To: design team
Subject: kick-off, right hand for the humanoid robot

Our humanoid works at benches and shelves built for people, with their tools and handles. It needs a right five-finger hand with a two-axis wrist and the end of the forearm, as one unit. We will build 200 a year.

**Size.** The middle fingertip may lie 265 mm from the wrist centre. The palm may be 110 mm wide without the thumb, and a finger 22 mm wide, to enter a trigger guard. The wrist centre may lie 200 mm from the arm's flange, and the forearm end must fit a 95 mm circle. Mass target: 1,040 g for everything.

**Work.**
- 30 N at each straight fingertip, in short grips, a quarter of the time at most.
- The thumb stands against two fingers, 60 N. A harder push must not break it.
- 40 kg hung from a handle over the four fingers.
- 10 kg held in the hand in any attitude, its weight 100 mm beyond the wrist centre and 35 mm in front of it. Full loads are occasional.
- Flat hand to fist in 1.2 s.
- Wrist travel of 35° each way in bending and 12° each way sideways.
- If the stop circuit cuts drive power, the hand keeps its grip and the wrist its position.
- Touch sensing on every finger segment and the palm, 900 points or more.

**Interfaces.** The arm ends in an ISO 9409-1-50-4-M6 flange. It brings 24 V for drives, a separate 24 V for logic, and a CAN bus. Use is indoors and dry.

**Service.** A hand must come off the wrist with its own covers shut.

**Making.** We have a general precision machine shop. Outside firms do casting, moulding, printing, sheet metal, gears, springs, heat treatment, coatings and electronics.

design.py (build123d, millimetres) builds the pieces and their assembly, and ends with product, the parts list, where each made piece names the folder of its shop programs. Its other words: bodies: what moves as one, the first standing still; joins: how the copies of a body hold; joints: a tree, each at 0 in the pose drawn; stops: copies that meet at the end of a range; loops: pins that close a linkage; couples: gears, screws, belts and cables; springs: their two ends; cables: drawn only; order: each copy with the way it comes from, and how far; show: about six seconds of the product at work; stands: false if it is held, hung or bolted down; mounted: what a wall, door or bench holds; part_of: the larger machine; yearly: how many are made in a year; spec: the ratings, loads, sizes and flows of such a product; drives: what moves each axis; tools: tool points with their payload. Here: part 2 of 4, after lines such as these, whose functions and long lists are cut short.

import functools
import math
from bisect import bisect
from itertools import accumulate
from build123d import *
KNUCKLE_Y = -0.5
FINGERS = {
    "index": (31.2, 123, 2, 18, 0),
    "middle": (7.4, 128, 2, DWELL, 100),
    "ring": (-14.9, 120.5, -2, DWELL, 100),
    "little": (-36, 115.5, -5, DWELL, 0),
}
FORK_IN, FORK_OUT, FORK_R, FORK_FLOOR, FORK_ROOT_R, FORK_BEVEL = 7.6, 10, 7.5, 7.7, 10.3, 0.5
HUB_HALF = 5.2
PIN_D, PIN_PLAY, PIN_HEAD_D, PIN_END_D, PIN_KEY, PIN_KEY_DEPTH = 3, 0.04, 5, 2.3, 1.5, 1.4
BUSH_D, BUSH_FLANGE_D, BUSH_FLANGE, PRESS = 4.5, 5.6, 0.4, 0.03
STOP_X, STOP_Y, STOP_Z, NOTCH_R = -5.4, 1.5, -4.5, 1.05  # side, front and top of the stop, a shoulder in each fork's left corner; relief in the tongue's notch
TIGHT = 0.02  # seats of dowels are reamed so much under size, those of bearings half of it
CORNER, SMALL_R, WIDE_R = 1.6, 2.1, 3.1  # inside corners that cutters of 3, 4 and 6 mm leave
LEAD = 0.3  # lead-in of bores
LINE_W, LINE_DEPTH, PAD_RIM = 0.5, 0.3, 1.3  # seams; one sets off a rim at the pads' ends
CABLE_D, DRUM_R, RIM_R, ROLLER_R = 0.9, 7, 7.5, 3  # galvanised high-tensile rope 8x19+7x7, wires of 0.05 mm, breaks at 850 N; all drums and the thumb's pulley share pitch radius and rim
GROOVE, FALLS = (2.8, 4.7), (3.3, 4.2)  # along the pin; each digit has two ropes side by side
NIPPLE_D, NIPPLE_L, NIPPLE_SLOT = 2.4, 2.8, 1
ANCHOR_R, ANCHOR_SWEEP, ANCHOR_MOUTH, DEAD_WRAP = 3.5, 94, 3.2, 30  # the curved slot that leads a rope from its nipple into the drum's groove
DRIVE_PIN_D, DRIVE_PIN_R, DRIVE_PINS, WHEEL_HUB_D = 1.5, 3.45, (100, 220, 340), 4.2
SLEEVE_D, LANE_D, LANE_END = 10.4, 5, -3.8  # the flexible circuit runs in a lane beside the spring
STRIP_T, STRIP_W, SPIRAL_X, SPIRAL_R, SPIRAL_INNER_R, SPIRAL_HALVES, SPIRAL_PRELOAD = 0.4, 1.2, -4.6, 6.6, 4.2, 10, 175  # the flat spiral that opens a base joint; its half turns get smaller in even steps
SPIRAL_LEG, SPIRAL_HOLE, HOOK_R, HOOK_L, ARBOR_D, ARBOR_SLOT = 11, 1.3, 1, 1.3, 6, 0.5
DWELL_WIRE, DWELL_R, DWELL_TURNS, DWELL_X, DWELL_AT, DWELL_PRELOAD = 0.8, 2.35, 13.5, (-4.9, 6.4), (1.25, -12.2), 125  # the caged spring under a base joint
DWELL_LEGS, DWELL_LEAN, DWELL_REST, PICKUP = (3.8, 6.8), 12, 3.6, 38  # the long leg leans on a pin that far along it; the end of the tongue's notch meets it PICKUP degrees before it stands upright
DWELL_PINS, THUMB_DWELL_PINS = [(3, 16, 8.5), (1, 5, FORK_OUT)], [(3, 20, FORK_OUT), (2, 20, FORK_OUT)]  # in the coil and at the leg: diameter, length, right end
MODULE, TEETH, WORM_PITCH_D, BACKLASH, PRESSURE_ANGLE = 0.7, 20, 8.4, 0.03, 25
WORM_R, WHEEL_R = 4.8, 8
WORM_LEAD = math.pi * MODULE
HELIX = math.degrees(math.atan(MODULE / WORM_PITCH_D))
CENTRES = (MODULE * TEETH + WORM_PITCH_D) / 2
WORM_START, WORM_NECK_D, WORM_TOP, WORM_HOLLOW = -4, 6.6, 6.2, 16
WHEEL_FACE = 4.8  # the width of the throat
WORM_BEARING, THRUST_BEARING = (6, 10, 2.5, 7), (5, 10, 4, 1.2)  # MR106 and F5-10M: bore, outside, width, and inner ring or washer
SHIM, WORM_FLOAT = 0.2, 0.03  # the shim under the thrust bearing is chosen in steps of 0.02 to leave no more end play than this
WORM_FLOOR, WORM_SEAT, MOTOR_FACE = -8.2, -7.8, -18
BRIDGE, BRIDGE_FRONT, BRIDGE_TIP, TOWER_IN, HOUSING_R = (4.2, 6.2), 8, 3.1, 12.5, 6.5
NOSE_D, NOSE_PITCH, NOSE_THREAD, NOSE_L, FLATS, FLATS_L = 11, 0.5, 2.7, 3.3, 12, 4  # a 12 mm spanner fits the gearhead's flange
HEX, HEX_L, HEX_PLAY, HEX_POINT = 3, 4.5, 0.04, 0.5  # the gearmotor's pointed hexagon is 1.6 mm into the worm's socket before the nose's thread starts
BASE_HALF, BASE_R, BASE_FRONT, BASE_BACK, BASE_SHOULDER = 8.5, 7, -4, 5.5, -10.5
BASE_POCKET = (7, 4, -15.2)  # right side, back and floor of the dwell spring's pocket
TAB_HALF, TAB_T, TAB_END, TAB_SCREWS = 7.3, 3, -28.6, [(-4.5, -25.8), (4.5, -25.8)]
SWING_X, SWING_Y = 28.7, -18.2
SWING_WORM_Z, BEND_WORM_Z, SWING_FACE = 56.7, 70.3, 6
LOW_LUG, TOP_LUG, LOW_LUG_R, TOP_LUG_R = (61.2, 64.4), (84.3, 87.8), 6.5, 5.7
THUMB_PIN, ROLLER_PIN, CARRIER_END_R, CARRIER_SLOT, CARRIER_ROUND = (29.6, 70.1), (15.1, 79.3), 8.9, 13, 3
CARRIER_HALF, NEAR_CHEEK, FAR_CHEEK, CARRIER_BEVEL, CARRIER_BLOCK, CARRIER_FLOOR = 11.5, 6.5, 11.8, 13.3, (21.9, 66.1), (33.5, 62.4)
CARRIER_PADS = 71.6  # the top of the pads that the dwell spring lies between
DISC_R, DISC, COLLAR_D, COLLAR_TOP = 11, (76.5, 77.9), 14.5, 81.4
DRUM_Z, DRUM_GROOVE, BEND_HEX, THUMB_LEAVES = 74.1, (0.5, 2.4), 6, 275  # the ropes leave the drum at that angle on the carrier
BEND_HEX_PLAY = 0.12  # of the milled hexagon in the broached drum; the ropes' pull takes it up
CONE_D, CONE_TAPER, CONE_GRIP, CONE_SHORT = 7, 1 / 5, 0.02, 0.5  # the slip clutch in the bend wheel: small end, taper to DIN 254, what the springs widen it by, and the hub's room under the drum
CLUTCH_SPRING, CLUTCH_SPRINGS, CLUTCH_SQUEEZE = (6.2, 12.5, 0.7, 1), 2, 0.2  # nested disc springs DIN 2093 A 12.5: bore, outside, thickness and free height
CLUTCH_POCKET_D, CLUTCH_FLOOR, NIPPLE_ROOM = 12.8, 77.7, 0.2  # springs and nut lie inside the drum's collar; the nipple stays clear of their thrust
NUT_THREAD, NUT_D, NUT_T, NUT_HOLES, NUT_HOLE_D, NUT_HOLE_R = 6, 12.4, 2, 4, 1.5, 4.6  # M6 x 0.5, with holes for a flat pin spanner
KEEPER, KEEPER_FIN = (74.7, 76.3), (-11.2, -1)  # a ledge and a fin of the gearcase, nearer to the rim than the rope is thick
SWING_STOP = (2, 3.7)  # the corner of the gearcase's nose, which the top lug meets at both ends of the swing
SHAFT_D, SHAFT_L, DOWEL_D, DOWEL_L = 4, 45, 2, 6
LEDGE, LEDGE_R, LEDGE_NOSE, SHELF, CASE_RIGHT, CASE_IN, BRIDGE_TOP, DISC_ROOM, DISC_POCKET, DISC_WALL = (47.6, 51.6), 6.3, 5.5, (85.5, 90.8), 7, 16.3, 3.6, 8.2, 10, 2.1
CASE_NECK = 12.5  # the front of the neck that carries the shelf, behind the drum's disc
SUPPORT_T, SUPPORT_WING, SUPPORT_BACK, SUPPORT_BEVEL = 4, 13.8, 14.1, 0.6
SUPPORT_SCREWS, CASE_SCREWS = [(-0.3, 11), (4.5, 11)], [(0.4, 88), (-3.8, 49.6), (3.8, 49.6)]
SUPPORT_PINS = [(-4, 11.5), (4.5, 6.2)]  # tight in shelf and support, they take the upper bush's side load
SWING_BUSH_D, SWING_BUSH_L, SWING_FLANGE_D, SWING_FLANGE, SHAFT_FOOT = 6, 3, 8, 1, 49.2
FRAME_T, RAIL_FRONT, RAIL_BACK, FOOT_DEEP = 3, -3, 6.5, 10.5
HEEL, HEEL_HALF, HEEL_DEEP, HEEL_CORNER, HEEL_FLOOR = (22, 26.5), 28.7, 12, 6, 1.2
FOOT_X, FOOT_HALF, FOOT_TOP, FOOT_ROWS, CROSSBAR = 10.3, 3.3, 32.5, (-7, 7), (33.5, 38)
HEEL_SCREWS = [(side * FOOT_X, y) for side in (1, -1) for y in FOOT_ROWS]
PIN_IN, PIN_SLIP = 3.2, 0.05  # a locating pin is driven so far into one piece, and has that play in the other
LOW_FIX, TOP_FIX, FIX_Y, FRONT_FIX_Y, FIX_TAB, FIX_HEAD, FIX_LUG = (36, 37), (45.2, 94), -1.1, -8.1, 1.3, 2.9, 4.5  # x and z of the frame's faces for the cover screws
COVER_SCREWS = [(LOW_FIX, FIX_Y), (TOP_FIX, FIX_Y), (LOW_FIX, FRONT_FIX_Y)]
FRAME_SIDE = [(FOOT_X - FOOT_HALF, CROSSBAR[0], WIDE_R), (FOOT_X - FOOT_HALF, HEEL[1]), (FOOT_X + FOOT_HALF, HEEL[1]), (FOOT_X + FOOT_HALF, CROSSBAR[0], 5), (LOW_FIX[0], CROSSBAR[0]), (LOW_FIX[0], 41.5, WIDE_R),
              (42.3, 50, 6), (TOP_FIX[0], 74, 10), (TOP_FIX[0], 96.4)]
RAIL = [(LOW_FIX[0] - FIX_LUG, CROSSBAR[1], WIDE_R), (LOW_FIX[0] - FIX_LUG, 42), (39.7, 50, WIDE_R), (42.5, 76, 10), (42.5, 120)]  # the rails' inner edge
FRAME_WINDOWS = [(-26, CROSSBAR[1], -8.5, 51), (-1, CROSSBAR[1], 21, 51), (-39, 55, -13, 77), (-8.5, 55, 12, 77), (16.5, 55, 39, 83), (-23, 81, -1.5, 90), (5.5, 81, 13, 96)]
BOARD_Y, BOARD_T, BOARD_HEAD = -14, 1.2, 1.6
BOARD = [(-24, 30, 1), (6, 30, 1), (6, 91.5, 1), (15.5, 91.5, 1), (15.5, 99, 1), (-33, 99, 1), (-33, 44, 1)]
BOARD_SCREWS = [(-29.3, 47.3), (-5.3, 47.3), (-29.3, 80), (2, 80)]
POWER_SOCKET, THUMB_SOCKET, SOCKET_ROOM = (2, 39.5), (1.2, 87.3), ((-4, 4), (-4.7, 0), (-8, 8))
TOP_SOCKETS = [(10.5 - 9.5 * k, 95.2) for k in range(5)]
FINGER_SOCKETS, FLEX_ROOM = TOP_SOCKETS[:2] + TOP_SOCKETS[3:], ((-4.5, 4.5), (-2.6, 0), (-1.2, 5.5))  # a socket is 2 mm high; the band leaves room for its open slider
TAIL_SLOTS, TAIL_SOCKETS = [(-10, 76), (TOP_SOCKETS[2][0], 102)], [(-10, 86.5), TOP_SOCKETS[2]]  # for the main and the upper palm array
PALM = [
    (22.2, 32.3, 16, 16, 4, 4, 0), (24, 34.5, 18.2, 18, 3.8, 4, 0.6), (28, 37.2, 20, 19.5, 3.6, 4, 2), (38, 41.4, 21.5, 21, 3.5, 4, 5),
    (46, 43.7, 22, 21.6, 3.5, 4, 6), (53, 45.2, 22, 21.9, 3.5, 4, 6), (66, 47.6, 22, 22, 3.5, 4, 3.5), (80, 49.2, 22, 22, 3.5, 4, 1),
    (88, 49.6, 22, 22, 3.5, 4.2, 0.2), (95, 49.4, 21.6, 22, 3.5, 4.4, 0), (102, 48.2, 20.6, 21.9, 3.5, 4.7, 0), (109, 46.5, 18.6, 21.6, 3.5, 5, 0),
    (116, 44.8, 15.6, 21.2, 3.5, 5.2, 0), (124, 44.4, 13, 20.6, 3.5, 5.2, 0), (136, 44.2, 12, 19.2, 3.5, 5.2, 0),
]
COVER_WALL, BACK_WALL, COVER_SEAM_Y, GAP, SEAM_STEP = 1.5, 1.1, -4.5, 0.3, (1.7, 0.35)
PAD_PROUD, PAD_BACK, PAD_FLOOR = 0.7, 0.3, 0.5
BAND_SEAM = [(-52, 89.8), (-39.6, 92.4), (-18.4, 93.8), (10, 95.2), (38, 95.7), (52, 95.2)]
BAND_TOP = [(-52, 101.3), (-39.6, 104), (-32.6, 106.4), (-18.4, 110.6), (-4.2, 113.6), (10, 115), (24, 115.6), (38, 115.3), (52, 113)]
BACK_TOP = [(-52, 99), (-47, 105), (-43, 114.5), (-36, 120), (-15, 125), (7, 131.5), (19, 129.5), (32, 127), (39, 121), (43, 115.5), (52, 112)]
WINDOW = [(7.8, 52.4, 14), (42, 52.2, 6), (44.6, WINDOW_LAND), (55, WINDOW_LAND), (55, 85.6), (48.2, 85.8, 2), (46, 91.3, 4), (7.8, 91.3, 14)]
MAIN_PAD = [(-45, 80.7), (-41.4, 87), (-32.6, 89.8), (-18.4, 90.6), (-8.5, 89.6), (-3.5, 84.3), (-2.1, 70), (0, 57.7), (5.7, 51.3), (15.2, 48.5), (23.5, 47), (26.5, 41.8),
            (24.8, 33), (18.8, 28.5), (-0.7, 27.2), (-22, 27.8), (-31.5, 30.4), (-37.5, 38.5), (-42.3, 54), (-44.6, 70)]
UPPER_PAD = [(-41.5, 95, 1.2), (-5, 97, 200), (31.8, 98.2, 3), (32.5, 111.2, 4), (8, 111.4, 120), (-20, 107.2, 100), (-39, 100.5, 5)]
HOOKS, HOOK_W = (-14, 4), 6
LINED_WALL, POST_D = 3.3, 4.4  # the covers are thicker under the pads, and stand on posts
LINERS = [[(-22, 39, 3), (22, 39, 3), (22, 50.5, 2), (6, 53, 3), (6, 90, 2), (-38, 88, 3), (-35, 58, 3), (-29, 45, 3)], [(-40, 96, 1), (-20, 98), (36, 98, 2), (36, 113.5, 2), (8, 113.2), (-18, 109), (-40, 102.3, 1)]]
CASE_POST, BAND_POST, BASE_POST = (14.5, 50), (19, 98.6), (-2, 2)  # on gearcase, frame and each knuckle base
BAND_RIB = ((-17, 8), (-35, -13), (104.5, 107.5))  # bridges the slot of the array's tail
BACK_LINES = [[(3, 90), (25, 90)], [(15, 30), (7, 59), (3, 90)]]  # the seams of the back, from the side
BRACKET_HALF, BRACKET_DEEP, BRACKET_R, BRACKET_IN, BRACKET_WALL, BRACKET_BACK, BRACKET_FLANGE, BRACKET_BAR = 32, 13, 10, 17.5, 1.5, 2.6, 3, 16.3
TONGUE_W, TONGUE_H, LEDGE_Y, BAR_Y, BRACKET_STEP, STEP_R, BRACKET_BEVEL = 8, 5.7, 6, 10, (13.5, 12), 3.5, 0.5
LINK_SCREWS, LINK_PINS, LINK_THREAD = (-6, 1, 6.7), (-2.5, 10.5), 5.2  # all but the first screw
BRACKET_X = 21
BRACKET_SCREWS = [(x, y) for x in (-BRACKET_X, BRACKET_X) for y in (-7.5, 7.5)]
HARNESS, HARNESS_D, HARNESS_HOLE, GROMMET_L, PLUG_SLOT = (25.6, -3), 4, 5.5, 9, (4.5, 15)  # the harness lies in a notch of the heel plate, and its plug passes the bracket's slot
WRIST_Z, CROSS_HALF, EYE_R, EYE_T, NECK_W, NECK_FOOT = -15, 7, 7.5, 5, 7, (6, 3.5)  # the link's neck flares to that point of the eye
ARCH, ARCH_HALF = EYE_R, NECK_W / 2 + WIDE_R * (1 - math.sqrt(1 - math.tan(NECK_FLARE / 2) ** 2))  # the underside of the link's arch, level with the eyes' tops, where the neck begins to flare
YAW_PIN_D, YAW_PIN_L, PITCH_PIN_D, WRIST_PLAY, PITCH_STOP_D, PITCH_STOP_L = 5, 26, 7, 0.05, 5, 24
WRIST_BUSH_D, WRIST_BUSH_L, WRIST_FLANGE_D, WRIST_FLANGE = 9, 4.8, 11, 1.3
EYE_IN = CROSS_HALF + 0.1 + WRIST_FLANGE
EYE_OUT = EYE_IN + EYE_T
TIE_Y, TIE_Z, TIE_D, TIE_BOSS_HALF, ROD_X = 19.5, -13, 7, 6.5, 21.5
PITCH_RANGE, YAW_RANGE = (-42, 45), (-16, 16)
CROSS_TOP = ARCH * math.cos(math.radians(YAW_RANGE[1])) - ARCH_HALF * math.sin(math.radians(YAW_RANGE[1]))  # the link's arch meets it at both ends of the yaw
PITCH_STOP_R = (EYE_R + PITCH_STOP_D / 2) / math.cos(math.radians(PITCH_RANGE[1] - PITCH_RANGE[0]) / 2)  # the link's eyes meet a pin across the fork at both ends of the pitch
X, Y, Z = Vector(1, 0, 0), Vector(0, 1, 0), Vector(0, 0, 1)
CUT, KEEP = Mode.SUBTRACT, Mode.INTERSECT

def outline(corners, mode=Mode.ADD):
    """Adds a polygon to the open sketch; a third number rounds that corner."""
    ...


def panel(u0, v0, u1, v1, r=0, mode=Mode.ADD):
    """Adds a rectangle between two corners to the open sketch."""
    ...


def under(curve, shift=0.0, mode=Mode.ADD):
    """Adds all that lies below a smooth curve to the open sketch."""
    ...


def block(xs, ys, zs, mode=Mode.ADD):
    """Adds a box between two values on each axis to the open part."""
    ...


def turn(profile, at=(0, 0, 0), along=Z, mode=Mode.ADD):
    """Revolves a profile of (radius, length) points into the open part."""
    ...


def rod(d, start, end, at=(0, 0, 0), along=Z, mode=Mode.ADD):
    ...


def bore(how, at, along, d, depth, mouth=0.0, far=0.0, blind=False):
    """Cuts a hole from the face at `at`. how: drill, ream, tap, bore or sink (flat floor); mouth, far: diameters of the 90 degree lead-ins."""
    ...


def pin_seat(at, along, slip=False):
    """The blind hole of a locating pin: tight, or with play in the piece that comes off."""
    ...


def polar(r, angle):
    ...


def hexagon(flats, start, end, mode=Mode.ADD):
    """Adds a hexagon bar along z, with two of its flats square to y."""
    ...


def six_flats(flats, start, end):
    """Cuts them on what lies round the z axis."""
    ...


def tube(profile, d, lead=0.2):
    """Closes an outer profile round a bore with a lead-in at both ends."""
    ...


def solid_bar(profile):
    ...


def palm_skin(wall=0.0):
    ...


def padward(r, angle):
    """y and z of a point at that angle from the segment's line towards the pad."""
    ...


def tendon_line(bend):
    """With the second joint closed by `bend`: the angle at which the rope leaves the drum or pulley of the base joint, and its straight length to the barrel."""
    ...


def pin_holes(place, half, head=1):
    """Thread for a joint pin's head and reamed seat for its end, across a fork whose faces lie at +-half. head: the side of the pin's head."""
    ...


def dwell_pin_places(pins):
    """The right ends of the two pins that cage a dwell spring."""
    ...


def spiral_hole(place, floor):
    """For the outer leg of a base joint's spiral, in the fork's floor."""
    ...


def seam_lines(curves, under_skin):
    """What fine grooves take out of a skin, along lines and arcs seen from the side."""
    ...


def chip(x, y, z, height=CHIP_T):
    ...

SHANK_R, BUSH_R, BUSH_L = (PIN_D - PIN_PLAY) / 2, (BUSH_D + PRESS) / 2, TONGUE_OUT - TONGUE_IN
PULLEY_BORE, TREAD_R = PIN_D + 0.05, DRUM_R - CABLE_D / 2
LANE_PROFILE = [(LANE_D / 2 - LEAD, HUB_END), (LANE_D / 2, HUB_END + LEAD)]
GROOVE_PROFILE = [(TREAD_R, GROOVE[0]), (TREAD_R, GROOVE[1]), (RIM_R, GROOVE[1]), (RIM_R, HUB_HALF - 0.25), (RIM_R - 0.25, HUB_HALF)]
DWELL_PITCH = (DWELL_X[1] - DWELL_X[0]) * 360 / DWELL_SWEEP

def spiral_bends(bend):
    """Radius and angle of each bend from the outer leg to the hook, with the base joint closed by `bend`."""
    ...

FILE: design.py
def make_spiral_spring(bend):
    """It opens a base joint and keeps its ropes taut. It gives 20 N mm in the open joint and 31 in the fist; its turns touch, and are greased."""
    with BuildPart() as spring:
        with BuildSketch(Plane.YZ.offset(SPIRAL_X)):
            with BuildLine():
                run = Line((SPIRAL_R, -SPIRAL_LEG), (SPIRAL_R, 0))
                for radius, angle in spiral_bends(bend):
                    run = JernArc(run @ 1, run % 1, radius, angle)
                Line(run @ 1, run @ 1 + run % 1 * HOOK_L)
            trace(line_width=STRIP_T)
        extrude(amount=STRIP_W / 2, both=True)
    return spring.part


def make_dwell_spring():
    """Wound up by DWELL_PRELOAD between the pocket's back and a pin: 45 N mm and 1020 MPa. The fist winds it 54 degrees more, to 64 N mm and 1450 MPa: a safety of 1.16 for millions of strokes.
    Beyond the dwell it adds 38 N mm or more to the base joint."""
    coil = Edge.make_helix(DWELL_PITCH, DWELL_X[1] - DWELL_X[0], DWELL_R, lefthand=True).moved(Location(Plane((DWELL_X[0], *DWELL_AT), x_dir=Y, z_dir=X)))
    with BuildPart() as spring:
        with BuildSketch(Plane(coil.position_at(0), z_dir=coil.tangent_at(0))):
            Circle(DWELL_WIRE / 2)
        sweep(path=coil, is_frenet=True)
        for end, lean, length in zip((0, 1), (0, DWELL_LEAN), DWELL_LEGS):
            rod(DWELL_WIRE - 0.03, -0.1, length, coil.position_at(end), (0, *padward(1, lean)))
    return spring.part


# ---------------------------------------------------------------- worm drives
WHEEL_ROOT_R, WORM_ROOT_R = MODULE * (TEETH / 2 - 1.25), WORM_PITCH_D / 2 - 1.25 * MODULE
THROAT_R, HOB_R = WORM_PITCH_D / 2 - MODULE, CENTRES - WHEEL_ROOT_R  # the wheel's tips and roots follow these radii round the worm
NOSE_TOP = MOTOR_FACE + NOSE_L
THRUST_FOOT = NOSE_TOP + SHIM  # the thrust bearing stands on the shim, and that on the gearmotor's nose
THRUST_TOP, WORM_END = THRUST_FOOT + THRUST_BEARING[2], THRUST_FOOT + 0.2
WORM_THREAD = (WORM_START, BRIDGE[0] - BUSH_FLANGE - WORM_FLOAT)
JOURNAL_R, SPIGOT_R = WORM_BEARING[0] / 2, THRUST_BEARING[0] / 2 - 0.005  # js5, a push fit as for miniature bearings; g6
WORM_PROFILE = [(SPIGOT_R - 0.2, WORM_END), (SPIGOT_R, WORM_END + LEAD), (SPIGOT_R, THRUST_TOP), (JOURNAL_R, THRUST_TOP), (JOURNAL_R, WORM_SEAT), (WORM_NECK_D / 2, WORM_SEAT), (WORM_NECK_D / 2, WORM_THREAD[0]),
                (WORM_R, WORM_THREAD[0] + 1.2), (WORM_R, WORM_THREAD[1] - 1), (WORM_NECK_D / 2, WORM_THREAD[1]), (SHANK_R, WORM_THREAD[1]), (SHANK_R, WORM_TOP - LEAD), (SHANK_R - LEAD, WORM_TOP)]
WORM_GAP = WORM_LEAD / 2 + BACKLASH - 2.5 * MODULE * math.tan(math.radians(PRESSURE_ANGLE))  # at the root
HEX_DRILL, HEX_MOUTH = HEX - 0.05, HEX + 0.9
WHEEL_HUB_R = (WHEEL_HUB_D + PRESS) / 2
WHEEL_PROFILE = [*LANE_PROFILE, (LANE_D / 2, -WHEEL_FACE / 2), (WHEEL_R, -WHEEL_FACE / 2), (WHEEL_R, WHEEL_FACE / 2), (WHEEL_HUB_R, WHEEL_FACE / 2), (WHEEL_HUB_R, HUB_HALF - 0.5), (WHEEL_HUB_R - 0.15, HUB_HALF)]
KNUCKLE_DRUM_PROFILE = [(DRUM_R - 0.2, WHEEL_FACE / 2), (DRUM_R + 0.05, GROOVE[0]), *GROOVE_PROFILE]  # its inner flange slopes to pass under the worm
DRUM_TURN = 6 * 360 / TEETH  # of the thumb's drum in the open hand
KNUCKLE_TURN = 360 / TEETH  # a finger's drum stands back by this in the open hand, so that its ropes end short of the worm in the fist
ANCHOR_CENTRE = TREAD_R + NIPPLE_SLOT / 2 - ANCHOR_R
KNUCKLE_ANCHOR = Pos(0, 0, HUB_HALF) * Rot(0, 0, tendon_line(0)[0] + DEAD_WRAP) * Pos(ANCHOR_CENTRE, 0, 0)
THUMB_ANCHOR = Rot(0, 0, THUMB_LEAVES - DEAD_WRAP - DRUM_TURN) * Rot(180, 0, 0) * Pos(ANCHOR_CENTRE, 0, 0)
SWING_BUSH_R, SWING_BUSH_BORE = (SWING_BUSH_D + PRESS) / 2, SHAFT_D + 0.05
SWING_BUSH_PROFILE = [(SWING_BUSH_R - 0.15, -SWING_BUSH_L), (SWING_BUSH_R, LEAD - SWING_BUSH_L), (SWING_BUSH_R, 0), (SWING_FLANGE_D / 2, 0), (SWING_FLANGE_D / 2, SWING_FLANGE)]
SWING_FOOT, SWING_HEAD = LEDGE[1] + SWING_FLANGE - SWING_WORM_Z, LOW_LUG[0] - SWING_WORM_Z
SWING_PROFILE = [(2.65, SWING_FOOT), (2.65, -SWING_FACE / 2), (WHEEL_R, -SWING_FACE / 2), (WHEEL_R, SWING_FACE / 2), (6, SWING_FACE / 2), (6, SWING_HEAD)]
BEND_FOOT, BEND_SEAT, BEND_HEAD = LOW_LUG[1] + 0.1 - BEND_WORM_Z, DRUM_Z - BEND_WORM_Z, TOP_LUG[0] - 0.1 - BEND_WORM_Z
BEND_HUB_R, BEND_HEX_TOP, BEND_BORE = (BEND_HEX - BEND_HEX_PLAY) / 2, CLUTCH_FLOOR - BEND_WORM_Z, SHAFT_D + 0.05
BEND_PROFILE = [(WHEEL_R, -WHEEL_FACE / 2), (WHEEL_R, WHEEL_FACE / 2), (5, WHEEL_FACE / 2), (5, BEND_SEAT)]
CONE_FOOT, CONE_TOP = -WHEEL_FACE / 2, BEND_SEAT - CONE_SHORT
WHEEL_CONE = [((CONE_D + CONE_TAPER * (BEND_SEAT - z)) / 2, z) for z in (CONE_FOOT, BEND_SEAT)]
HUB_CONE = [((CONE_D + CONE_GRIP + CONE_TAPER * (BEND_SEAT - z)) / 2, z) for z in (CONE_FOOT - 0.2, CONE_TOP)]
CLUTCH_HUB_PROFILE = [(3, BEND_FOOT), (3, CONE_FOOT - 1), *HUB_CONE, (HUB_CONE[1][0], BEND_HEX_TOP - LEAD), (NUT_THREAD / 2, BEND_HEX_TOP), (NUT_THREAD / 2, BEND_HEAD - LEAD), (NUT_THREAD / 2 - LEAD, BEND_HEAD)]
CLUTCH_NUT_PROFILE = [(NUT_D / 2, 0), (NUT_D / 2, NUT_T)]
NUT_Z = CLUTCH_FLOOR + (CLUTCH_SPRINGS - 1) * CLUTCH_SPRING[2] + CLUTCH_SPRING[3] - CLUTCH_SQUEEZE
HUB_THREAD_END = BEND_HEX_TOP + 0.8
DISC_TOP, COLLAR_H, POCKET_FLOOR = DISC[1] - DRUM_Z, COLLAR_TOP - DRUM_Z, CLUTCH_FLOOR - DRUM_Z
DRUM_PROFILE = [(RIM_R, 0), (RIM_R, DRUM_GROOVE[0]), (TREAD_R, DRUM_GROOVE[0]), (TREAD_R, DRUM_GROOVE[1]), (DISC_R, DRUM_GROOVE[1]),
                (DISC_R, DISC_TOP), (COLLAR_D / 2, DISC_TOP), (COLLAR_D / 2, COLLAR_H - 0.4), (COLLAR_D / 2 - 0.4, COLLAR_H)]


def throat(r, z):
    """How far a circle of radius r round the worm lies from the wheel's axis, z from the wheel's middle."""
    return CENTRES - math.sqrt(r ** 2 - z ** 2)


def tooth_section(z):
    """The wheel's outline at z: involutes that roll on the worm's section there."""
    pitch_r, worm_r = MODULE * TEETH / 2, WORM_PITCH_D / 2
    round_worm, shift = math.asin(z / worm_r), throat(worm_r, z) - pitch_r
    root, tip = throat(HOB_R, z), min(throat(THROAT_R, z), WHEEL_R)

    def flank(tooth, side, r):
        slope = math.tan(math.radians(PRESSURE_ANGLE)) * math.cos(round_worm) - side * math.tan(math.radians(HELIX)) * math.sin(round_worm)
        involute = lambda radius: math.tan(a := math.acos(min(pitch_r * math.cos(math.atan(slope)) / radius, 1))) - a
        half = (WORM_LEAD / 4 - BACKLASH / 2 + shift * slope) / pitch_r + involute(pitch_r) - involute(r)
        return (*polar(r, tooth * 360 / TEETH + math.degrees(round_worm / TEETH + side * half)), z)

    edges, radii = [], (root, (root + tip) / 2, tip)
    for k in range(TEETH):
        edges += [Edge.make_three_point_arc(*(flank(k, -1, r) for r in radii)), Edge.make_line(flank(k, -1, tip), flank(k, 1, tip)),
                  Edge.make_three_point_arc(*(flank(k, 1, r) for r in radii[::-1])), Edge.make_line(flank(k, 1, root), flank(k + 1, -1, root))]
    return Wire(edges)


@functools.cache
def toothed(face):
    """Throated teeth that wrap 70 degrees of the worm, centred on z = 0. On a wheel that is wider than the throat they run out at the worm's lead angle."""
    wires = [tooth_section(WHEEL_FACE * k / 10) for k in (-5, -4, -3, -1, 1, 3, 4, 5)]
    if more := (face - WHEEL_FACE) / 2:
        twist = math.degrees(more * math.tan(math.radians(HELIX)) / (MODULE * TEETH / 2))
        wires = [Pos(0, 0, -more) * Rot(0, 0, -twist) * wires[0], *wires, Pos(0, 0, more) * Rot(0, 0, twist) * wires[-1]]
    return Solid.make_loft(wires, ruled=True)


def wheel_body(profile, d):
    """The turned blank with its rim left at the root of the teeth."""
    turn(tube([(min(r, WHEEL_ROOT_R - 0.05), z) for r, z in profile], d))
    rod(d, -20, 20, mode=CUT)


def drive_pin_holes(z, along, depth, mouth=DRIVE_PIN_D + LEAD):
    for angle in DRIVE_PINS:
        bore("drill", (*polar(DRIVE_PIN_R, angle), z), along, DRIVE_PIN_D, depth, mouth)


def make_knuckle_wheel():
    with BuildPart() as wheel:
        add(toothed(WHEEL_FACE))
        wheel_body(WHEEL_PROFILE, PIN_D)
        drive_pin_holes(WHEEL_FACE / 2, -Z, WHEEL_FACE, 0)  # the drum's holes lead the pins in
    return wheel.part


def anchor(place, depth, room=0.0):
    """Cuts the nipple's pocket into a drum's face, and the slot that takes the rope sideways and curves into the groove without an edge. place: the curve's centre; room: the nipple's end play."""
    with BuildSketch(Plane(place)) as slot:
        outline([(0, -6), (8, -6), (8, ANCHOR_MOUTH), (0, ANCHOR_MOUTH)])
        Circle(ANCHOR_R + NIPPLE_SLOT / 2)
        outline([(0, 0), (ANCHOR_R - NIPPLE_SLOT / 2, 0), (ANCHOR_R - NIPPLE_SLOT / 2, -6), (8, -6), (8, 8), polar(8, ANCHOR_SWEEP)], KEEP)
        Circle(ANCHOR_R - NIPPLE_SLOT / 2, mode=CUT)
    extrude(slot.sketch, depth, dir=-Plane(place).z_dir, mode=CUT)
    bore("sink", (place * Pos(*polar(ANCHOR_R, ANCHOR_SWEEP))).position, -Plane(place).z_dir, NIPPLE_D + 0.1, NIPPLE_L + room)


def make_knuckle_drum():
    with BuildPart() as drum:
        turn(solid_bar(KNUCKLE_DRUM_PROFILE))
        anchor(KNUCKLE_ANCHOR, HUB_HALF - GROOVE[0])  # wheel and tongue shut the nipple in
        rod(WHEEL_HUB_D, 0, HUB_HALF, mode=CUT)
        drive_pin_holes(HUB_HALF, -Z, HUB_HALF - WHEEL_FACE / 2)
    return drum.part


def make_swing_bush():
    """The lower one takes up to 610 N from the two worms, 45 MPa."""
    with BuildPart() as bush:
        turn(tube(SWING_BUSH_PROFILE, SWING_BUSH_BORE, LEAD))
    return bush.part

def make_swing_wheel():
    with BuildPart() as wheel:
        add(toothed(SWING_FACE))
        wheel_body(SWING_PROFILE, SHAFT_D)
        drive_pin_holes(SWING_HEAD, -Z, SWING_HEAD + SWING_FACE / 2)
    return wheel.part


def make_bend_wheel():
    """The clutch's springs press it on the hub's cone through the drum. Under overload the hub slips in it."""
    with BuildPart() as wheel:
        add(toothed(WHEEL_FACE))
        wheel_body(BEND_PROFILE, BEND_BORE)
        turn(solid_bar(WHEEL_CONE), mode=CUT)
    return wheel.part


def make_clutch_hub():
    """It turns on the swing shaft, and has a cone for the bend wheel, a hexagon for the drum and a thread for the nut. The flats run on over the thread's crests, so that the drum passes."""
    with BuildPart() as hub:
        turn(tube(CLUTCH_HUB_PROFILE, BEND_BORE))
        six_flats(2 * BEND_HUB_R, CONE_TOP, BEND_HEAD)
    return hub.part


def make_clutch_nut():
    """It sets the slip torque. Drum, springs and nut all turn with the hub, so a slip doesn't undo it."""
    with BuildPart() as nut:
        turn(solid_bar(CLUTCH_NUT_PROFILE))
        rod(NUT_THREAD, 0, NUT_T, mode=CUT)
        for k in range(NUT_HOLES):
            bore("drill", (*polar(NUT_HOLE_R, k * 360 / NUT_HOLES), NUT_T), -Z, NUT_HOLE_D, NUT_T)
    return nut.part


def make_thumb_drum():
    """It slides on the hub's hexagon and is the clutch's pressure plate. With the nut run up it lifts to the carrier's top lug, and the nipple comes out under it."""
    with BuildPart() as drum:
        turn(solid_bar(DRUM_PROFILE))
        hexagon(BEND_HEX, 0, COLLAR_H, CUT)
        anchor(THUMB_ANCHOR, DRUM_GROOVE[1], NIPPLE_ROOM)  # the wheel's boss shuts the nipple in
        rod(CLUTCH_POCKET_D, POCKET_FLOOR, COLLAR_H, mode=CUT)
    return drum.part


def make_worm():
    """Single start, right hand; the groove faces -y at z = 0."""
    out = 2.25 * MODULE + 0.1
    wide = WORM_GAP / 2 + out * math.tan(math.radians(PRESSURE_ANGLE))
    shape = Face(Wire.make_polygon([(WORM_ROOT_R, 0, -WORM_GAP / 2), (WORM_ROOT_R + out, 0, -wide), (WORM_ROOT_R + out, 0, wide), (WORM_ROOT_R, 0, WORM_GAP / 2)]))
    groove = Solid.sweep(shape, Edge.make_helix(WORM_LEAD, WORM_LEAD, WORM_PITCH_D / 2), is_frenet=True)
    with BuildPart() as worm:
        turn(solid_bar(WORM_PROFILE))
        for k in range(-3, 3):
            add(groove.moved(Pos(0, 0, k * WORM_LEAD) * Rot(0, 0, -90)), mode=CUT)
        hexagon(HEX, WORM_END, WORM_END + HEX_L, CUT)
        bore("drill", (0, 0, WORM_END), Z, HEX_DRILL, WORM_HOLLOW, HEX_MOUTH, blind=True)
    return worm.part


def worm_bores(place, end=BRIDGE[1]):
    """Thread for the gearmotor's nose, the bore for bearings and worm, and the bush seat in the bridge, all in line. end: the bridge's outer face."""
    at = lambda z: (place * Pos(0, 0, z)).position
    way = at(1) - at(0)
    bore("bore", at(MOTOR_FACE), way, WORM_BEARING[1], BRIDGE[0] - MOTOR_FACE)
    bore("bore", at(MOTOR_FACE), way, NOSE_D - NOSE_PITCH, NOSE_THREAD + 2.5 * NOSE_PITCH)
    bore("tap", at(MOTOR_FACE), way, NOSE_D, NOSE_THREAD + 0.3, NOSE_D + LEAD)
    bore("ream", at(BRIDGE[0]), way, BUSH_D, end - BRIDGE[0], BUSH_D + 2 * LEAD)


def make_knuckle_base():
    seat = -KNUCKLE_Y  # the palm frame's face
    with BuildPart() as base:
        with BuildSketch(Plane.XY.offset(MOTOR_FACE)):
            outline([(-BASE_HALF, BASE_FRONT), (BASE_HALF, BASE_FRONT), (BASE_HALF, BASE_BACK), (HOUSING_R, CENTRES), (-HOUSING_R, CENTRES), (-BASE_HALF, BASE_BACK)])
        extrude(amount=WORM_FLOOR - MOTOR_FACE)
        rod(2 * HOUSING_R, MOTOR_FACE, BRIDGE[1], (0, CENTRES, 0))
        with BuildSketch(Plane.YZ):  # leaves a half shell behind the worm, which carries the bridge
            outline([(-10, WORM_FLOOR), (TOWER_IN, WORM_FLOOR, SMALL_R), (TOWER_IN, BRIDGE[0], CORNER), (BRIDGE_FRONT, BRIDGE[0]), (BRIDGE_FRONT, 10), (-10, 10)])
        extrude(amount=20, both=True, mode=CUT)
        with BuildSketch(Plane.XY.offset(BRIDGE[0])):  # the bridge narrows towards the wheel
            panel(-FORK_IN, 0, FORK_IN, TOWER_IN)
            outline([(-BRIDGE_TIP, BRIDGE_FRONT), (BRIDGE_TIP, BRIDGE_FRONT), (FORK_IN, TOWER_IN), (-FORK_IN, TOWER_IN)], CUT)
        extrude(amount=10, mode=CUT)
        with BuildSketch(Plane.YZ):
            Circle(BASE_R)
            panel(BASE_FRONT, BASE_SHOULDER, BASE_BACK, 0)
        extrude(amount=FORK_OUT, both=True)
        block((-FORK_IN, FORK_IN), (-10, BRIDGE_FRONT), (WORM_FLOOR, 10), CUT)
        block((-FORK_IN, STOP_X), (STOP_Y, BASE_BACK), (WORM_FLOOR, STOP_Z))
        block((STOP_X, BASE_POCKET[0]), (-10, BASE_POCKET[1]), (BASE_POCKET[2], WORM_FLOOR), CUT)
        block((-TAB_HALF, TAB_HALF), (seat - TAB_T, seat), (TAB_END, MOTOR_FACE))
        pin_holes(Pos(), FORK_OUT)
        spiral_hole(Pos(), WORM_FLOOR)
        for (d, *_), place, end in zip(DWELL_PINS, dwell_pin_places(DWELL_PINS), (-BASE_HALF, BASE_POCKET[0])):
            bore("drill", place, -X, d, place[0] - end)
        worm_bores(Pos(0, CENTRES, 0))
        for x, z in TAB_SCREWS:
            bore("drill", (x, seat - TAB_T, z), Y, 2.2, TAB_T)
    return base.part


# ---------------------------------------------------------------- thumb root
THUMB_JOINT = Pos(THUMB_PIN[0], 0, THUMB_PIN[1]) * Rot(0, 0, -90) * Rot(-90, 0, 0)
ROLLER_AXLE = Pos(ROLLER_PIN[0], 0, ROLLER_PIN[1]) * Rot(0, 0, -90)
LUG_BOSS = SHELF[1] - SWING_FLANGE - 0.1  # runs under the upper bush
THUMB_MESHES = [Pos(0, 0, z) * Rot(0, 90, 0) for z in (SWING_WORM_Z, BEND_WORM_Z)]


def make_thumb_carrier():
    with BuildPart() as carrier:
        with BuildSketch(Plane.XZ):
            outline([(-10, LOW_LUG[0]), (CARRIER_FLOOR[0], LOW_LUG[0]), (CARRIER_FLOOR[0], THUMB_PIN[1]), (THUMB_PIN[0], THUMB_PIN[1] + 6), (CARRIER_BEVEL + 0.5, TOP_LUG[1], 8), (-10, TOP_LUG[1])])
            with Locations(THUMB_PIN):
                Circle(CARRIER_END_R - 0.1)
            panel(-20, LOW_LUG[1], NEAR_CHEEK, TOP_LUG[0], SMALL_R, CUT)
        extrude(amount=CARRIER_HALF, both=True)
        for z0, z1, r in ((LOW_LUG[0], THUMB_PIN[1], LOW_LUG_R), (THUMB_PIN[1], TOP_LUG[1], TOP_LUG_R)):
            with BuildSketch(Plane.XY.offset(z0)):
                panel(-20, -20, 20, 20)
                outline([(0, r), (*polar(r, -130),), (NEAR_CHEEK, 1.1 - CARRIER_HALF), (CARRIER_BEVEL, -CARRIER_HALF), (21, -CARRIER_HALF), (21, CARRIER_HALF), (FAR_CHEEK, CARRIER_HALF), (FAR_CHEEK, r, SMALL_R)], CUT)
                Circle(r, mode=CUT)
            extrude(amount=z1 - z0, mode=CUT)
        for end, floor in ((FAR_CHEEK, -FORK_IN), (NEAR_CHEEK + 2.6, DISC_WALL - CARRIER_HALF)):  # room for wheel, drum and disc
            with BuildSketch(Plane.XZ.offset(-floor)):
                panel(-20, LOW_LUG[1], end, TOP_LUG[0], SMALL_R)
            extrude(amount=-30, mode=CUT)
        with BuildSketch(Plane.XY.offset(CARRIER_BLOCK[1])):
            panel(CARRIER_SLOT, -FORK_IN, 50, FORK_IN, SMALL_R)
        extrude(amount=30, mode=CUT)
        with BuildSketch(Plane.YZ.offset(CARRIER_SLOT + SMALL_R)):  # opens the slot towards the drum
            panel(-FORK_IN, CARRIER_BLOCK[1], FORK_IN, TOP_LUG[0], SMALL_R)
        extrude(amount=-8, mode=CUT)
        block((CARRIER_BLOCK[0], 50), (-FORK_IN, FORK_IN), (CARRIER_FLOOR[1], THUMB_PIN[1]), CUT)
        block((CARRIER_BLOCK[0], THUMB_PIN[0] + STOP_Z), (-STOP_X, FORK_IN), (CARRIER_FLOOR[1], THUMB_PIN[1] - STOP_Y))
        for pad in ((-STOP_X, FORK_IN), (-FORK_IN, -BASE_POCKET[0])):
            block((FAR_CHEEK, CARRIER_BLOCK[0]), pad, (CARRIER_BLOCK[1], CARRIER_PADS))
        with BuildSketch(Plane.YZ):  # rounds the lower edges
            panel(-20, LOW_LUG[0], 20, THUMB_PIN[1])
            panel(-CARRIER_HALF, LOW_LUG[0], CARRIER_HALF, 100, CARRIER_ROUND, CUT)
        extrude(amount=50, both=True, mode=CUT)
        with BuildSketch(Plane.XY.offset(TOP_LUG[0] - SMALL_R)):  # the notch for the gearcase's nose
            u, v = SWING_STOP
            outline([(-8, u), (1 - v, u, SMALL_R), (1 - u, v), (FAR_CHEEK, v, SMALL_R), (FAR_CHEEK, 12), (-8, 12)])
        extrude(amount=10, mode=CUT)
        rod(SWING_BUSH_D, TOP_LUG[1], LUG_BOSS)
        bore("ream", (0, 0, LUG_BOSS), -Z, SHAFT_D - TIGHT, LUG_BOSS - LOW_LUG[0], SHAFT_D + 2 * LEAD, SHAFT_D + 2 * LEAD)
        drive_pin_holes(LOW_LUG[0], Z, LOW_LUG[1] - LOW_LUG[0])
        pin_holes(THUMB_JOINT, CARRIER_HALF, -1)
        pin_holes(ROLLER_AXLE, CARRIER_HALF, -1)
        spiral_hole(THUMB_JOINT, CARRIER_BLOCK[0] - THUMB_PIN[0])
        for (d, *_), (end, y, z) in zip(THUMB_DWELL_PINS, dwell_pin_places(THUMB_DWELL_PINS)):
            bore("drill", (THUMB_JOINT * Pos(-CARRIER_HALF, y, z)).position, -Y, d, CARRIER_HALF + end, d + 2 * LEAD, blind=True)
    return carrier.part


def make_thumb_gearcase():
    back = -SWING_Y
    with BuildPart() as case:
        with BuildSketch(Plane.XZ.offset(-back)):
            outline([(MOTOR_FACE, LEDGE[0], 2), (CASE_RIGHT, LEDGE[0]), (CASE_RIGHT, SHELF[1]), (-LEDGE_R, SHELF[1]), (-LEDGE_R, 82, WIDE_R), (WORM_FLOOR - 3, BEND_WORM_Z + HOUSING_R, WIDE_R), (MOTOR_FACE, BEND_WORM_Z + HOUSING_R, 2)])
        extrude(amount=back - CENTRES + HOUSING_R)
        with BuildSketch(Plane.XZ):
            panel(WORM_FLOOR, LEDGE[1], 20, 100, SMALL_R)
        extrude(amount=-BRIDGE_FRONT, mode=CUT)
        with BuildSketch(Plane.XZ):  # passes the drum and its disc
            top = BEND_WORM_Z + BRIDGE_TOP
            outline([(-20, KEEPER[1]), (WORM_FLOOR, KEEPER[1]), (WORM_FLOOR, top), (20, top), (20, 100), (-20, 100)])
        extrude(amount=-DISC_ROOM, mode=CUT)
        with BuildSketch(Plane.XZ.offset(-CASE_IN)):
            outline([(WORM_FLOOR, LEDGE[1], SMALL_R), (BRIDGE[0], LEDGE[1], SMALL_R), (BRIDGE[0], KEEPER[0], CORNER), (WORM_FLOOR, KEEPER[0], SMALL_R)])
        extrude(amount=20, mode=CUT)
        with BuildSketch(Plane.XZ.offset(-CASE_NECK)):
            outline([(-DISC_POCKET, KEEPER[1], SMALL_R), (20, KEEPER[1]), (20, SHELF[0]), (-DISC_POCKET, SHELF[0])])
        extrude(amount=20, mode=CUT)
        block((KEEPER_FIN[0], WORM_FLOOR), (KEEPER_FIN[1], CENTRES - HOUSING_R), (top, KEEPER[1]))
        block((SWING_STOP[0], CASE_RIGHT), (SWING_STOP[1], DISC_ROOM), SHELF)
        with BuildSketch(Plane.XY.offset(LEDGE[0])):
            Circle(LEDGE_NOSE)
            panel(-LEDGE_NOSE, 0, LEDGE_NOSE, CENTRES)
        extrude(amount=LEDGE[1] - LEDGE[0])
        bore("ream", (0, 0, LEDGE[0]), Z, SWING_BUSH_D, LEDGE[1] - LEDGE[0])
        for mesh in THUMB_MESHES:
            worm_bores(mesh * Pos(0, CENTRES, 0), CASE_RIGHT)
        for x, y in SUPPORT_SCREWS:
            bore("tap", (x, y, SHELF[1]), -Z, 2, SHELF[1] - SHELF[0])
        for x, y in SUPPORT_PINS:
            pin_seat((x, y, SHELF[1]), -Z)
        for x, z in CASE_SCREWS:
            bore("tap", (x, back, z), -Y, 2, 4, blind=True)
    return case.part


def make_top_support():
    with BuildPart() as support:
        with BuildSketch():
            outline([(-LEDGE_R, SUPPORT_BACK, 1.5), (-LEDGE_R, -LEDGE_R, LEDGE_R - 0.1), (6, -LEDGE_R, 8), (SUPPORT_WING, 2, 4), (SUPPORT_WING, 6, 4), (7.5, SUPPORT_BACK, 2)])
        extrude(amount=SUPPORT_T)
        chamfer(support.edges().group_by(Axis.Z)[-1], SUPPORT_BEVEL)
        bore("ream", (0, 0, SUPPORT_T), -Z, SWING_BUSH_D, SUPPORT_T, far=SWING_BUSH_D + 2 * LEAD)
        for x, y in SUPPORT_SCREWS:
            bore("drill", (x, y, SUPPORT_T), -Z, 2.2, SUPPORT_T, 4.5)
        for x, y in SUPPORT_PINS:
            bore("drill", (x, y, SUPPORT_T), -Z, DOWEL_D, SUPPORT_T, far=DOWEL_D + 2 * LEAD)
    return support.part


# ---------------------------------------------------------------- palm
KNUCKLES = [Pos(x, KNUCKLE_Y, z) * Rot(0, lean, 0) for x, z, lean, *_ in FINGERS.values()]


def mirrored(side):
    """Corners of one side, and back along the other."""
    return [*side, *[(-x, *rest) for x, *rest in side[::-1]]]


def make_palm_frame():
    """A plate with a rail on both faces of each edge; a deep crossbar leads the rails into two feet."""
    flat = lambda place, x, z: tuple((place * Pos(x, 0, z)).position)[::2]
    reach = [(9.3, -9.3), (7.5, -7.5), (9.3, -7.5), (9.3, -8.5)]  # of each base's seat, right and left
    seats = [flat(place, x, MOTOR_FACE) for place, ends in zip(KNUCKLES, reach) for x in ends]
    edge, lug = mirrored(FRAME_SIDE), LOW_FIX[1] + 2.5
    with BuildPart() as frame:
        with BuildSketch(Plane.XZ):
            outline([*edge[:len(FRAME_SIDE)], *seats, *edge[len(FRAME_SIDE):]])
            for corners in FRAME_WINDOWS:
                panel(*corners, WIDE_R, CUT)
        extrude(amount=FOOT_DEEP, both=True)
        with BuildSketch(Plane.XZ):
            outline(mirrored([(RAIL[0][0], FOOT_TOP), *RAIL[1:]]))
            panel(-60, FRAME_SIDE[-1][1], 60, 130)
        extrude(amount=20, mode=CUT)
        with BuildSketch(Plane.XZ.offset(-FRAME_T)):
            outline(mirrored(RAIL))
            panel(-60, FRAME_SIDE[-1][1], 60, 130)
            panel(FOOT_HALF - FOOT_X, 0, FOOT_X - FOOT_HALF, 60)
        extrude(amount=-20, mode=CUT)
        block((-60, 60), (-20, RAIL_FRONT), (lug, 130), CUT)
        block((-60, 60), (RAIL_BACK, 20), (RAIL[2][1] - 4, 130), CUT)
        for x, z in [*(flat(place, *screw) for place in KNUCKLES for screw in TAB_SCREWS), *BOARD_SCREWS]:
            bore("tap", (x, 0, z), Y, 2, FRAME_T)
        for x, z in CASE_SCREWS:
            bore("drill", (SWING_X + x, FRAME_T, z), -Y, 2.2, FRAME_T, 4.5)
        for x, y in HEEL_SCREWS:
            bore("tap", (x, y, HEEL[1]), Z, 3, 6.3, 3.4, blind=y > 0)
        for side in (1, -1):
            pin_seat((side * FOOT_X, 0, HEEL[1]), Z, True)
            for (x, z), y in COVER_SCREWS:
                bore("tap", (side * x, y, z), -side * X, 2, 5.6)
    return frame.part


def make_heel_plate():
    thick, inside = HEEL[1] - HEEL[0], FOOT_X - FOOT_HALF
    with BuildPart() as heel:
        with BuildSketch(Plane.XY.offset(HEEL[0])):
            panel(-HEEL_HALF, -HEEL_DEEP, HEEL_HALF, HEEL_DEEP, HEEL_CORNER)
            with Locations(HARNESS):
                Circle(HARNESS_HOLE / 2, mode=CUT)
                Rectangle(10, HARNESS_D, align=(Align.MIN, Align.CENTER), mode=CUT)
        extrude(amount=thick)
        with BuildSketch(Plane.XY.offset(HEEL[0] + HEEL_FLOOR)):
            panel(-inside, -FOOT_DEEP, inside, FOOT_DEEP, WIDE_R)
        extrude(amount=10, mode=CUT)
        for x, y in HEEL_SCREWS:
            bore("drill", (x, y, HEEL[1]), -Z, 3.2, thick)
        for x, y in BRACKET_SCREWS:
            bore("tap", (x, y, HEEL[1]), -Z, 3, thick)
        for x in (FOOT_X, -FOOT_X, BRACKET_X, -BRACKET_X):
            bore("drill", (x, 0, HEEL[1]), -Z, DOWEL_D, thick, DOWEL_D + 2 * LEAD)
    return heel.part


def make_control_board():
    """x as in the hand, y up the hand; its top faces the palm cover."""
    with BuildPart() as board:
        with BuildSketch():
            outline(BOARD)
            with Locations(*BOARD_SCREWS):
                Circle(1.1, mode=CUT)
        extrude(amount=BOARD_T)
    return board.part


def pad_prism(upper):
    with BuildPart() as prism:
        with BuildSketch(Plane.XZ.offset(8)):
            if upper:
                outline(UPPER_PAD)
            else:
                with BuildLine():
                    Spline(*MAIN_PAD, periodic=True)
                make_face()
        extrude(amount=30)
    return prism.part


def palm_layer(upper, outer, inner):
    """The layer between two depths under the palm's skin, within a pad's outline."""
    prism = pad_prism(upper)
    with BuildPart() as layer:
        add(prism)
        add(palm_skin(outer), mode=KEEP)
        add(palm_skin(inner), mode=CUT)
    return layer.part


def make_main_palm_pad():
    return palm_layer(False, -PAD_PROUD, PAD_BACK)


def make_upper_palm_pad():
    return palm_layer(True, -PAD_PROUD, PAD_BACK)


def palm_array(upper):
    film, (x, z) = palm_layer(upper, PAD_BACK, PAD_FLOOR), TAIL_SLOTS[upper]
    with BuildPart() as array:
        chip(x, -30, z, 20)
        add(palm_skin((PAD_BACK + PAD_FLOOR) / 2), mode=KEEP)
        add(palm_skin(1), mode=CUT)
        add(film)
    return array.part


def make_main_array():
    return palm_array(False)


def make_upper_array():
    return palm_array(True)


@functools.cache
def palm_room(wall=COVER_WALL):
    """The inside of the covers, with the opening for the heel plate."""
    with BuildPart() as room:
        add(palm_skin(wall))
        block((-60, 60), (-40, 40), (0, PALM[0][0] + COVER_WALL), CUT)
        with BuildSketch(Plane.XY.offset(HEEL[0] - 2)):
            panel(-HEEL_HALF - GAP, -HEEL_DEEP - GAP, HEEL_HALF + GAP, HEEL_DEEP + GAP, HEEL_CORNER + GAP)
        extrude(amount=7)
    return room.part


@functools.cache
def fixing_tabs(x, z):
    """A front cover's two tabs: they reach under the back cover, and its screws pass through them."""
    with BuildPart() as tabs:
        for side in (1, -1):
            block((side * x, side * (x + 8)), (COVER_SEAM_Y - 4, COVER_SEAM_Y - GAP), (z - 2.5, z + 2.5))
            block((side * x, side * (x + FIX_TAB)), (COVER_SEAM_Y - 4, FIX_Y + 2.6), (z - 2.5, z + 2.5))
        add(palm_skin(1), mode=KEEP)
        rod(2.4, -60, 60, (0, FIX_Y, z), X, CUT)
    return tabs.part


def cover_screw_holes(x, y, z):
    for side in (1, -1):
        head = x + FIX_HEAD
        bore("sink", (side * (head + 5), y, z), -side * X, 4.7, 5)
        bore("drill", (side * head, y, z), -side * X, 2.4, 3, 4.5)


def backing(upper):
    """Leads the grip from a pad into metal. The cover's posts stand on the heads of the board's screws, over the standoffs, and on the gearcase; the band's on the knuckle bases and the frame."""
    posts = [(BAND_POST, 0)] if upper else [*((spot, BOARD_Y - BOARD_T - BOARD_HEAD) for spot in BOARD_SCREWS), (CASE_POST, SWING_Y + CENTRES - HOUSING_R)]
    with BuildPart() as liner:
        with BuildSketch(Plane.XZ.offset(8)):
            outline(LINERS[upper])
        extrude(amount=30)
        add(palm_skin(LINED_WALL), mode=CUT)
        for (x, z), y in posts:
            rod(POST_D, -35, y, (x, 0, z), Y)
        if upper:
            block(*BAND_RIB)
            with Locations(*KNUCKLES):
                block(BASE_POST, (-35, BASE_FRONT), (MOTOR_FACE, BASE_POCKET[2]))
        for side in () if upper else (1, -1):
            rod(6, LOW_FIX[0], 50, (0, FRONT_FIX_Y, LOW_FIX[1]), side * X)
        add(palm_skin(0.8), mode=KEEP)
        for x, z in () if upper else BOARD_SCREWS:
            rod(POST_D + 1, posts[0][1], 0, (x, 0, z), Y, CUT)
    return liner.part

def front_cover(upper):
    """The palm side of the skin, above or below the band's seam, with its pad's recess and the thumb's window."""
    recess, room, tabs, liner = pad_prism(upper).cut(palm_skin(PAD_FLOOR)), palm_room(), fixing_tabs(*(TOP_FIX if upper else LOW_FIX)), backing(upper)
    notch = SWING_X + SUPPORT_WING + 0.5
    with BuildPart() as step:  # along the cover's upper edge
        with BuildSketch(Plane.XZ):
            under(BAND_SEAM, 1)
            under(BAND_SEAM, -SEAM_STEP[0], CUT)
        extrude(amount=30)
        add(palm_skin(SEAM_STEP[1]), mode=CUT)
    with BuildPart() as cover:
        with BuildSketch(Plane.XZ.offset(GAP - COVER_SEAM_Y)):
            if upper:
                under(BAND_TOP)
                under(BAND_SEAM, GAP / 2, CUT)
                panel(notch, 80, 52, 100)
            else:
                under(BAND_SEAM, -GAP / 2)
                panel(SWING_X - LEDGE_R - 0.5, 80, 60, 100, mode=CUT)
            outline(WINDOW, CUT)
        extrude(amount=30)
        add(palm_skin(), mode=KEEP)
        add(room, mode=CUT)
        add(recess, mode=CUT)
        add(tabs)
        add(liner)
        if not upper:
            add(step.part, mode=CUT)
            cover_screw_holes(LOW_FIX[0], FRONT_FIX_Y, LOW_FIX[1])
            with Locations((POWER_SOCKET[0], BOARD_Y - BOARD_T, POWER_SOCKET[1])):
                block(*SOCKET_ROOM, CUT)
        else:
            with Locations(*((x, BOARD_Y - BOARD_T, z) for x, z in TOP_SOCKETS)):
                block(*FLEX_ROOM, CUT)
            with BuildSketch(Plane.XZ):
                outline(BOARD)
                offset(amount=GAP)
            extrude(amount=BOARD_T - BOARD_Y + GAP, mode=CUT)
        for x in () if upper else HOOKS:  # they reach behind the band
            block((x - HOOK_W / 2, x + HOOK_W / 2), (-21, -18), (89.5, 92.5))
            block((x - HOOK_W / 2, x + HOOK_W / 2), (-19.2, -18), (92.5, 97.5))
        x, z = TAIL_SLOTS[upper]
        block((x - 2, x + 2), (-30, -15), (z - 2.5, z + 2), CUT)  # for the array's chip and tail
    return cover.part


def make_palm_cover():
    return front_cover(False)


def make_palm_band():
    return front_cover(True)


def make_back_cover():
    room, lines = palm_room(BACK_WALL), seam_lines(BACK_LINES, palm_skin(LINE_DEPTH))
    with BuildPart() as bosses:
        for x, z in (LOW_FIX, TOP_FIX):
            for side in (1, -1):
                rod(6.6, x + FIX_TAB, x + 10, (0, FIX_Y, z), side * X)
        add(palm_skin(BACK_WALL / 2), mode=KEEP)
    with BuildPart() as cover:
        with BuildSketch(Plane.XZ.offset(-COVER_SEAM_Y)):
            under(BACK_TOP)
        extrude(amount=-30)
        with BuildSketch(Plane.YZ.offset(-30)):  # the edge drops beside the little finger's knuckle
            outline([(-10, 100.8), (5, 103.5, 8), (11, 114, 8), (11, 140), (-10, 140)])
        extrude(amount=-30, mode=CUT)
        add(palm_skin(), mode=KEEP)
        add(room, mode=CUT)
        add(bosses.part)
        add(lines, mode=CUT)
        for x, z in (LOW_FIX, TOP_FIX):
            cover_screw_holes(x, FIX_Y, z)
    return cover.part


# ---------------------------------------------------------------- wrist and forearm
def make_wrist_bracket():
    top, wall = HEEL[0], BRACKET_WALL
    with BuildPart() as bracket:
        with BuildSketch():
            panel(-BRACKET_HALF, -BRACKET_DEEP, BRACKET_HALF, BRACKET_DEEP, BRACKET_R)
        extrude(amount=top)
        with BuildSketch():
            side = [(BRACKET_IN, -20), (BRACKET_IN, wall - BRACKET_DEEP), (BRACKET_HALF - wall, wall - BRACKET_DEEP, BRACKET_R - wall), (BRACKET_HALF - wall, BRACKET_DEEP - BRACKET_BACK, BRACKET_R - wall),
                    (BRACKET_IN, BRACKET_DEEP - BRACKET_BACK, WIDE_R), (BRACKET_IN - 4, LEDGE_Y), (TONGUE_W / 2, LEDGE_Y, WIDE_R), (TONGUE_W / 2, -20)]
            outline(side)
            outline([(-x, *rest) for x, *rest in side])
        extrude(amount=top - BRACKET_FLANGE, mode=CUT)
        for right, floor in ((BRACKET_STEP[0], TONGUE_H), (BRACKET_IN, BRACKET_STEP[1])):
            with BuildSketch(Plane.XY.offset(floor)):
                panel(-BRACKET_IN, -20, right, BAR_Y, SMALL_R)
            extrude(amount=top, mode=CUT)
        with BuildSketch(Plane.XZ.offset(-BAR_Y)):  # blends the step
            x, z = BRACKET_STEP
            outline([(x - 5, TONGUE_H), (x, TONGUE_H, SMALL_R), (x, z, STEP_R), (BRACKET_IN, z), (x, z + 2), (x - 5, z + 2)])
        extrude(amount=BAR_Y, dir=-Y, mode=CUT)
        block((-BRACKET_IN, BRACKET_IN), (0, 20), (BRACKET_BAR, 30), CUT)
        with BuildSketch():
            panel(-5, -20, 5, LINK_SCREWS[0])
            with Locations((0, LINK_SCREWS[0])):
                Circle(TONGUE_W / 2, mode=CUT)
        extrude(amount=TONGUE_H, mode=CUT)
        chamfer(bracket.edges().group_by(Axis.Z)[0], BRACKET_BEVEL)
        for y in LINK_SCREWS:
            bore("drill", (0, y, 0), Z, 3.2, TONGUE_H)
        for x, y in BRACKET_SCREWS:
            bore("drill", (x, y, top), -Z, 3.2, BRACKET_FLANGE)
        for y in LINK_PINS:
            pin_seat((0, y, 0), Z, True)
        for side in (1, -1):
            bore("drill", (side * BRACKET_X, 0, top), -Z, DOWEL_D + PIN_SLIP, BRACKET_FLANGE, DOWEL_D + 2 * LEAD)
        with BuildSketch(Plane.XY.offset(top)):
            with Locations((HARNESS[0], 0)):
                SlotOverall(PLUG_SLOT[1], PLUG_SLOT[0], rotation=90)
            with Locations(HARNESS):
                Circle((HARNESS_HOLE + GAP) / 2)
        extrude(amount=-BRACKET_FLANGE, mode=CUT)
    return bracket.part


def make_wrist_link():
    seat, arch = WRIST_BUSH_D, WRIST_Z + ARCH
    with BuildPart() as link:
        with BuildSketch(Plane.XZ):
            with Locations((0, WRIST_Z)):
                Circle(EYE_R)
            outline(mirrored([(NECK_FOOT[0], WRIST_Z + NECK_FOOT[1]), (NECK_W / 2, arch, WIDE_R), (NECK_W / 2, 0)]))
        extrude(amount=EYE_OUT, both=True)
        with BuildSketch(Plane.YZ):
            panel(-EYE_IN, -40, EYE_IN, arch, CORNER)
        extrude(amount=20, both=True, mode=CUT)
        with BuildSketch(Plane.YZ):  # the arm for the tie bar
            r = TIE_D / 2 + 2
            outline([(EYE_OUT - 1, 0), (EYE_OUT + 2, 0), (TIE_Y + r - 2.5, TIE_Z + r - 1.5), (TIE_Y, TIE_Z - r), (EYE_OUT - 1, TIE_Z - r)])
        extrude(amount=NECK_W / 2, both=True)
        with BuildSketch(Plane.YZ):  # its boss, which takes the yaw moment
            outline([(EYE_OUT, TIE_Z + r), (TIE_Y + r, TIE_Z + r, r - 0.1), (TIE_Y + r, TIE_Z - r, r - 0.1), (EYE_OUT, WRIST_Z - seat / 2 - 1.5)])
        extrude(amount=TIE_BOSS_HALF, both=True)
        bore("bore", (0, -EYE_OUT, WRIST_Z), Y, seat, 2 * EYE_OUT + LEAD, seat + 2 * LEAD)
        bore("ream", (TIE_BOSS_HALF, TIE_Y, TIE_Z), -X, TIE_D, 2 * TIE_BOSS_HALF, TIE_D + 2 * LEAD)
        for y in LINK_SCREWS:
            bore("tap", (0, y, 0), -Z, 3, LINK_THREAD, 3.4, blind=True)
        for y in LINK_PINS:
            pin_seat((0, y, 0), -Z)
    return link.part


def make_wrist_cross():
    with BuildPart() as cross:
        with BuildSketch(Plane.XZ):
            panel(-CROSS_HALF, -CROSS_HALF, CROSS_HALF, CROSS_TOP, 0.5)
        extrude(amount=CROSS_HALF, both=True)
        for way, d, fit in ((X, PITCH_PIN_D, 0), (Y, YAW_PIN_D, TIGHT)):
            bore("ream", way * -CROSS_HALF, way, d - fit, 2 * CROSS_HALF, d + 2 * LEAD, d + 2 * LEAD)
    return cross.part


PITCH_PIN_R, PITCH_PIN_END, PITCH_PIN_BORE = (PITCH_PIN_D - TIGHT) / 2, EYE_OUT - 0.2, 4
PITCH_PIN_PROFILE = [(PITCH_PIN_R - 0.4, -PITCH_PIN_END), (PITCH_PIN_R, 0.4 - PITCH_PIN_END), (PITCH_PIN_R, PITCH_PIN_END - 0.4), (PITCH_PIN_R - 0.4, PITCH_PIN_END)]
PITCH_STOP = Pos(0, 0, WRIST_Z) * Pos(0, *polar(PITCH_STOP_R, sum(PITCH_RANGE) / 2 - 90))


def make_pitch_pin():
    """One pin through fork and cross; the yaw pin passes through it and keeps it in."""
    with BuildPart() as pin:
        turn(tube(PITCH_PIN_PROFILE, PITCH_PIN_BORE))
        bore("drill", (0, PITCH_PIN_D / 2, 0), -Y, YAW_PIN_D + 0.1, PITCH_PIN_D)
    return pin.part
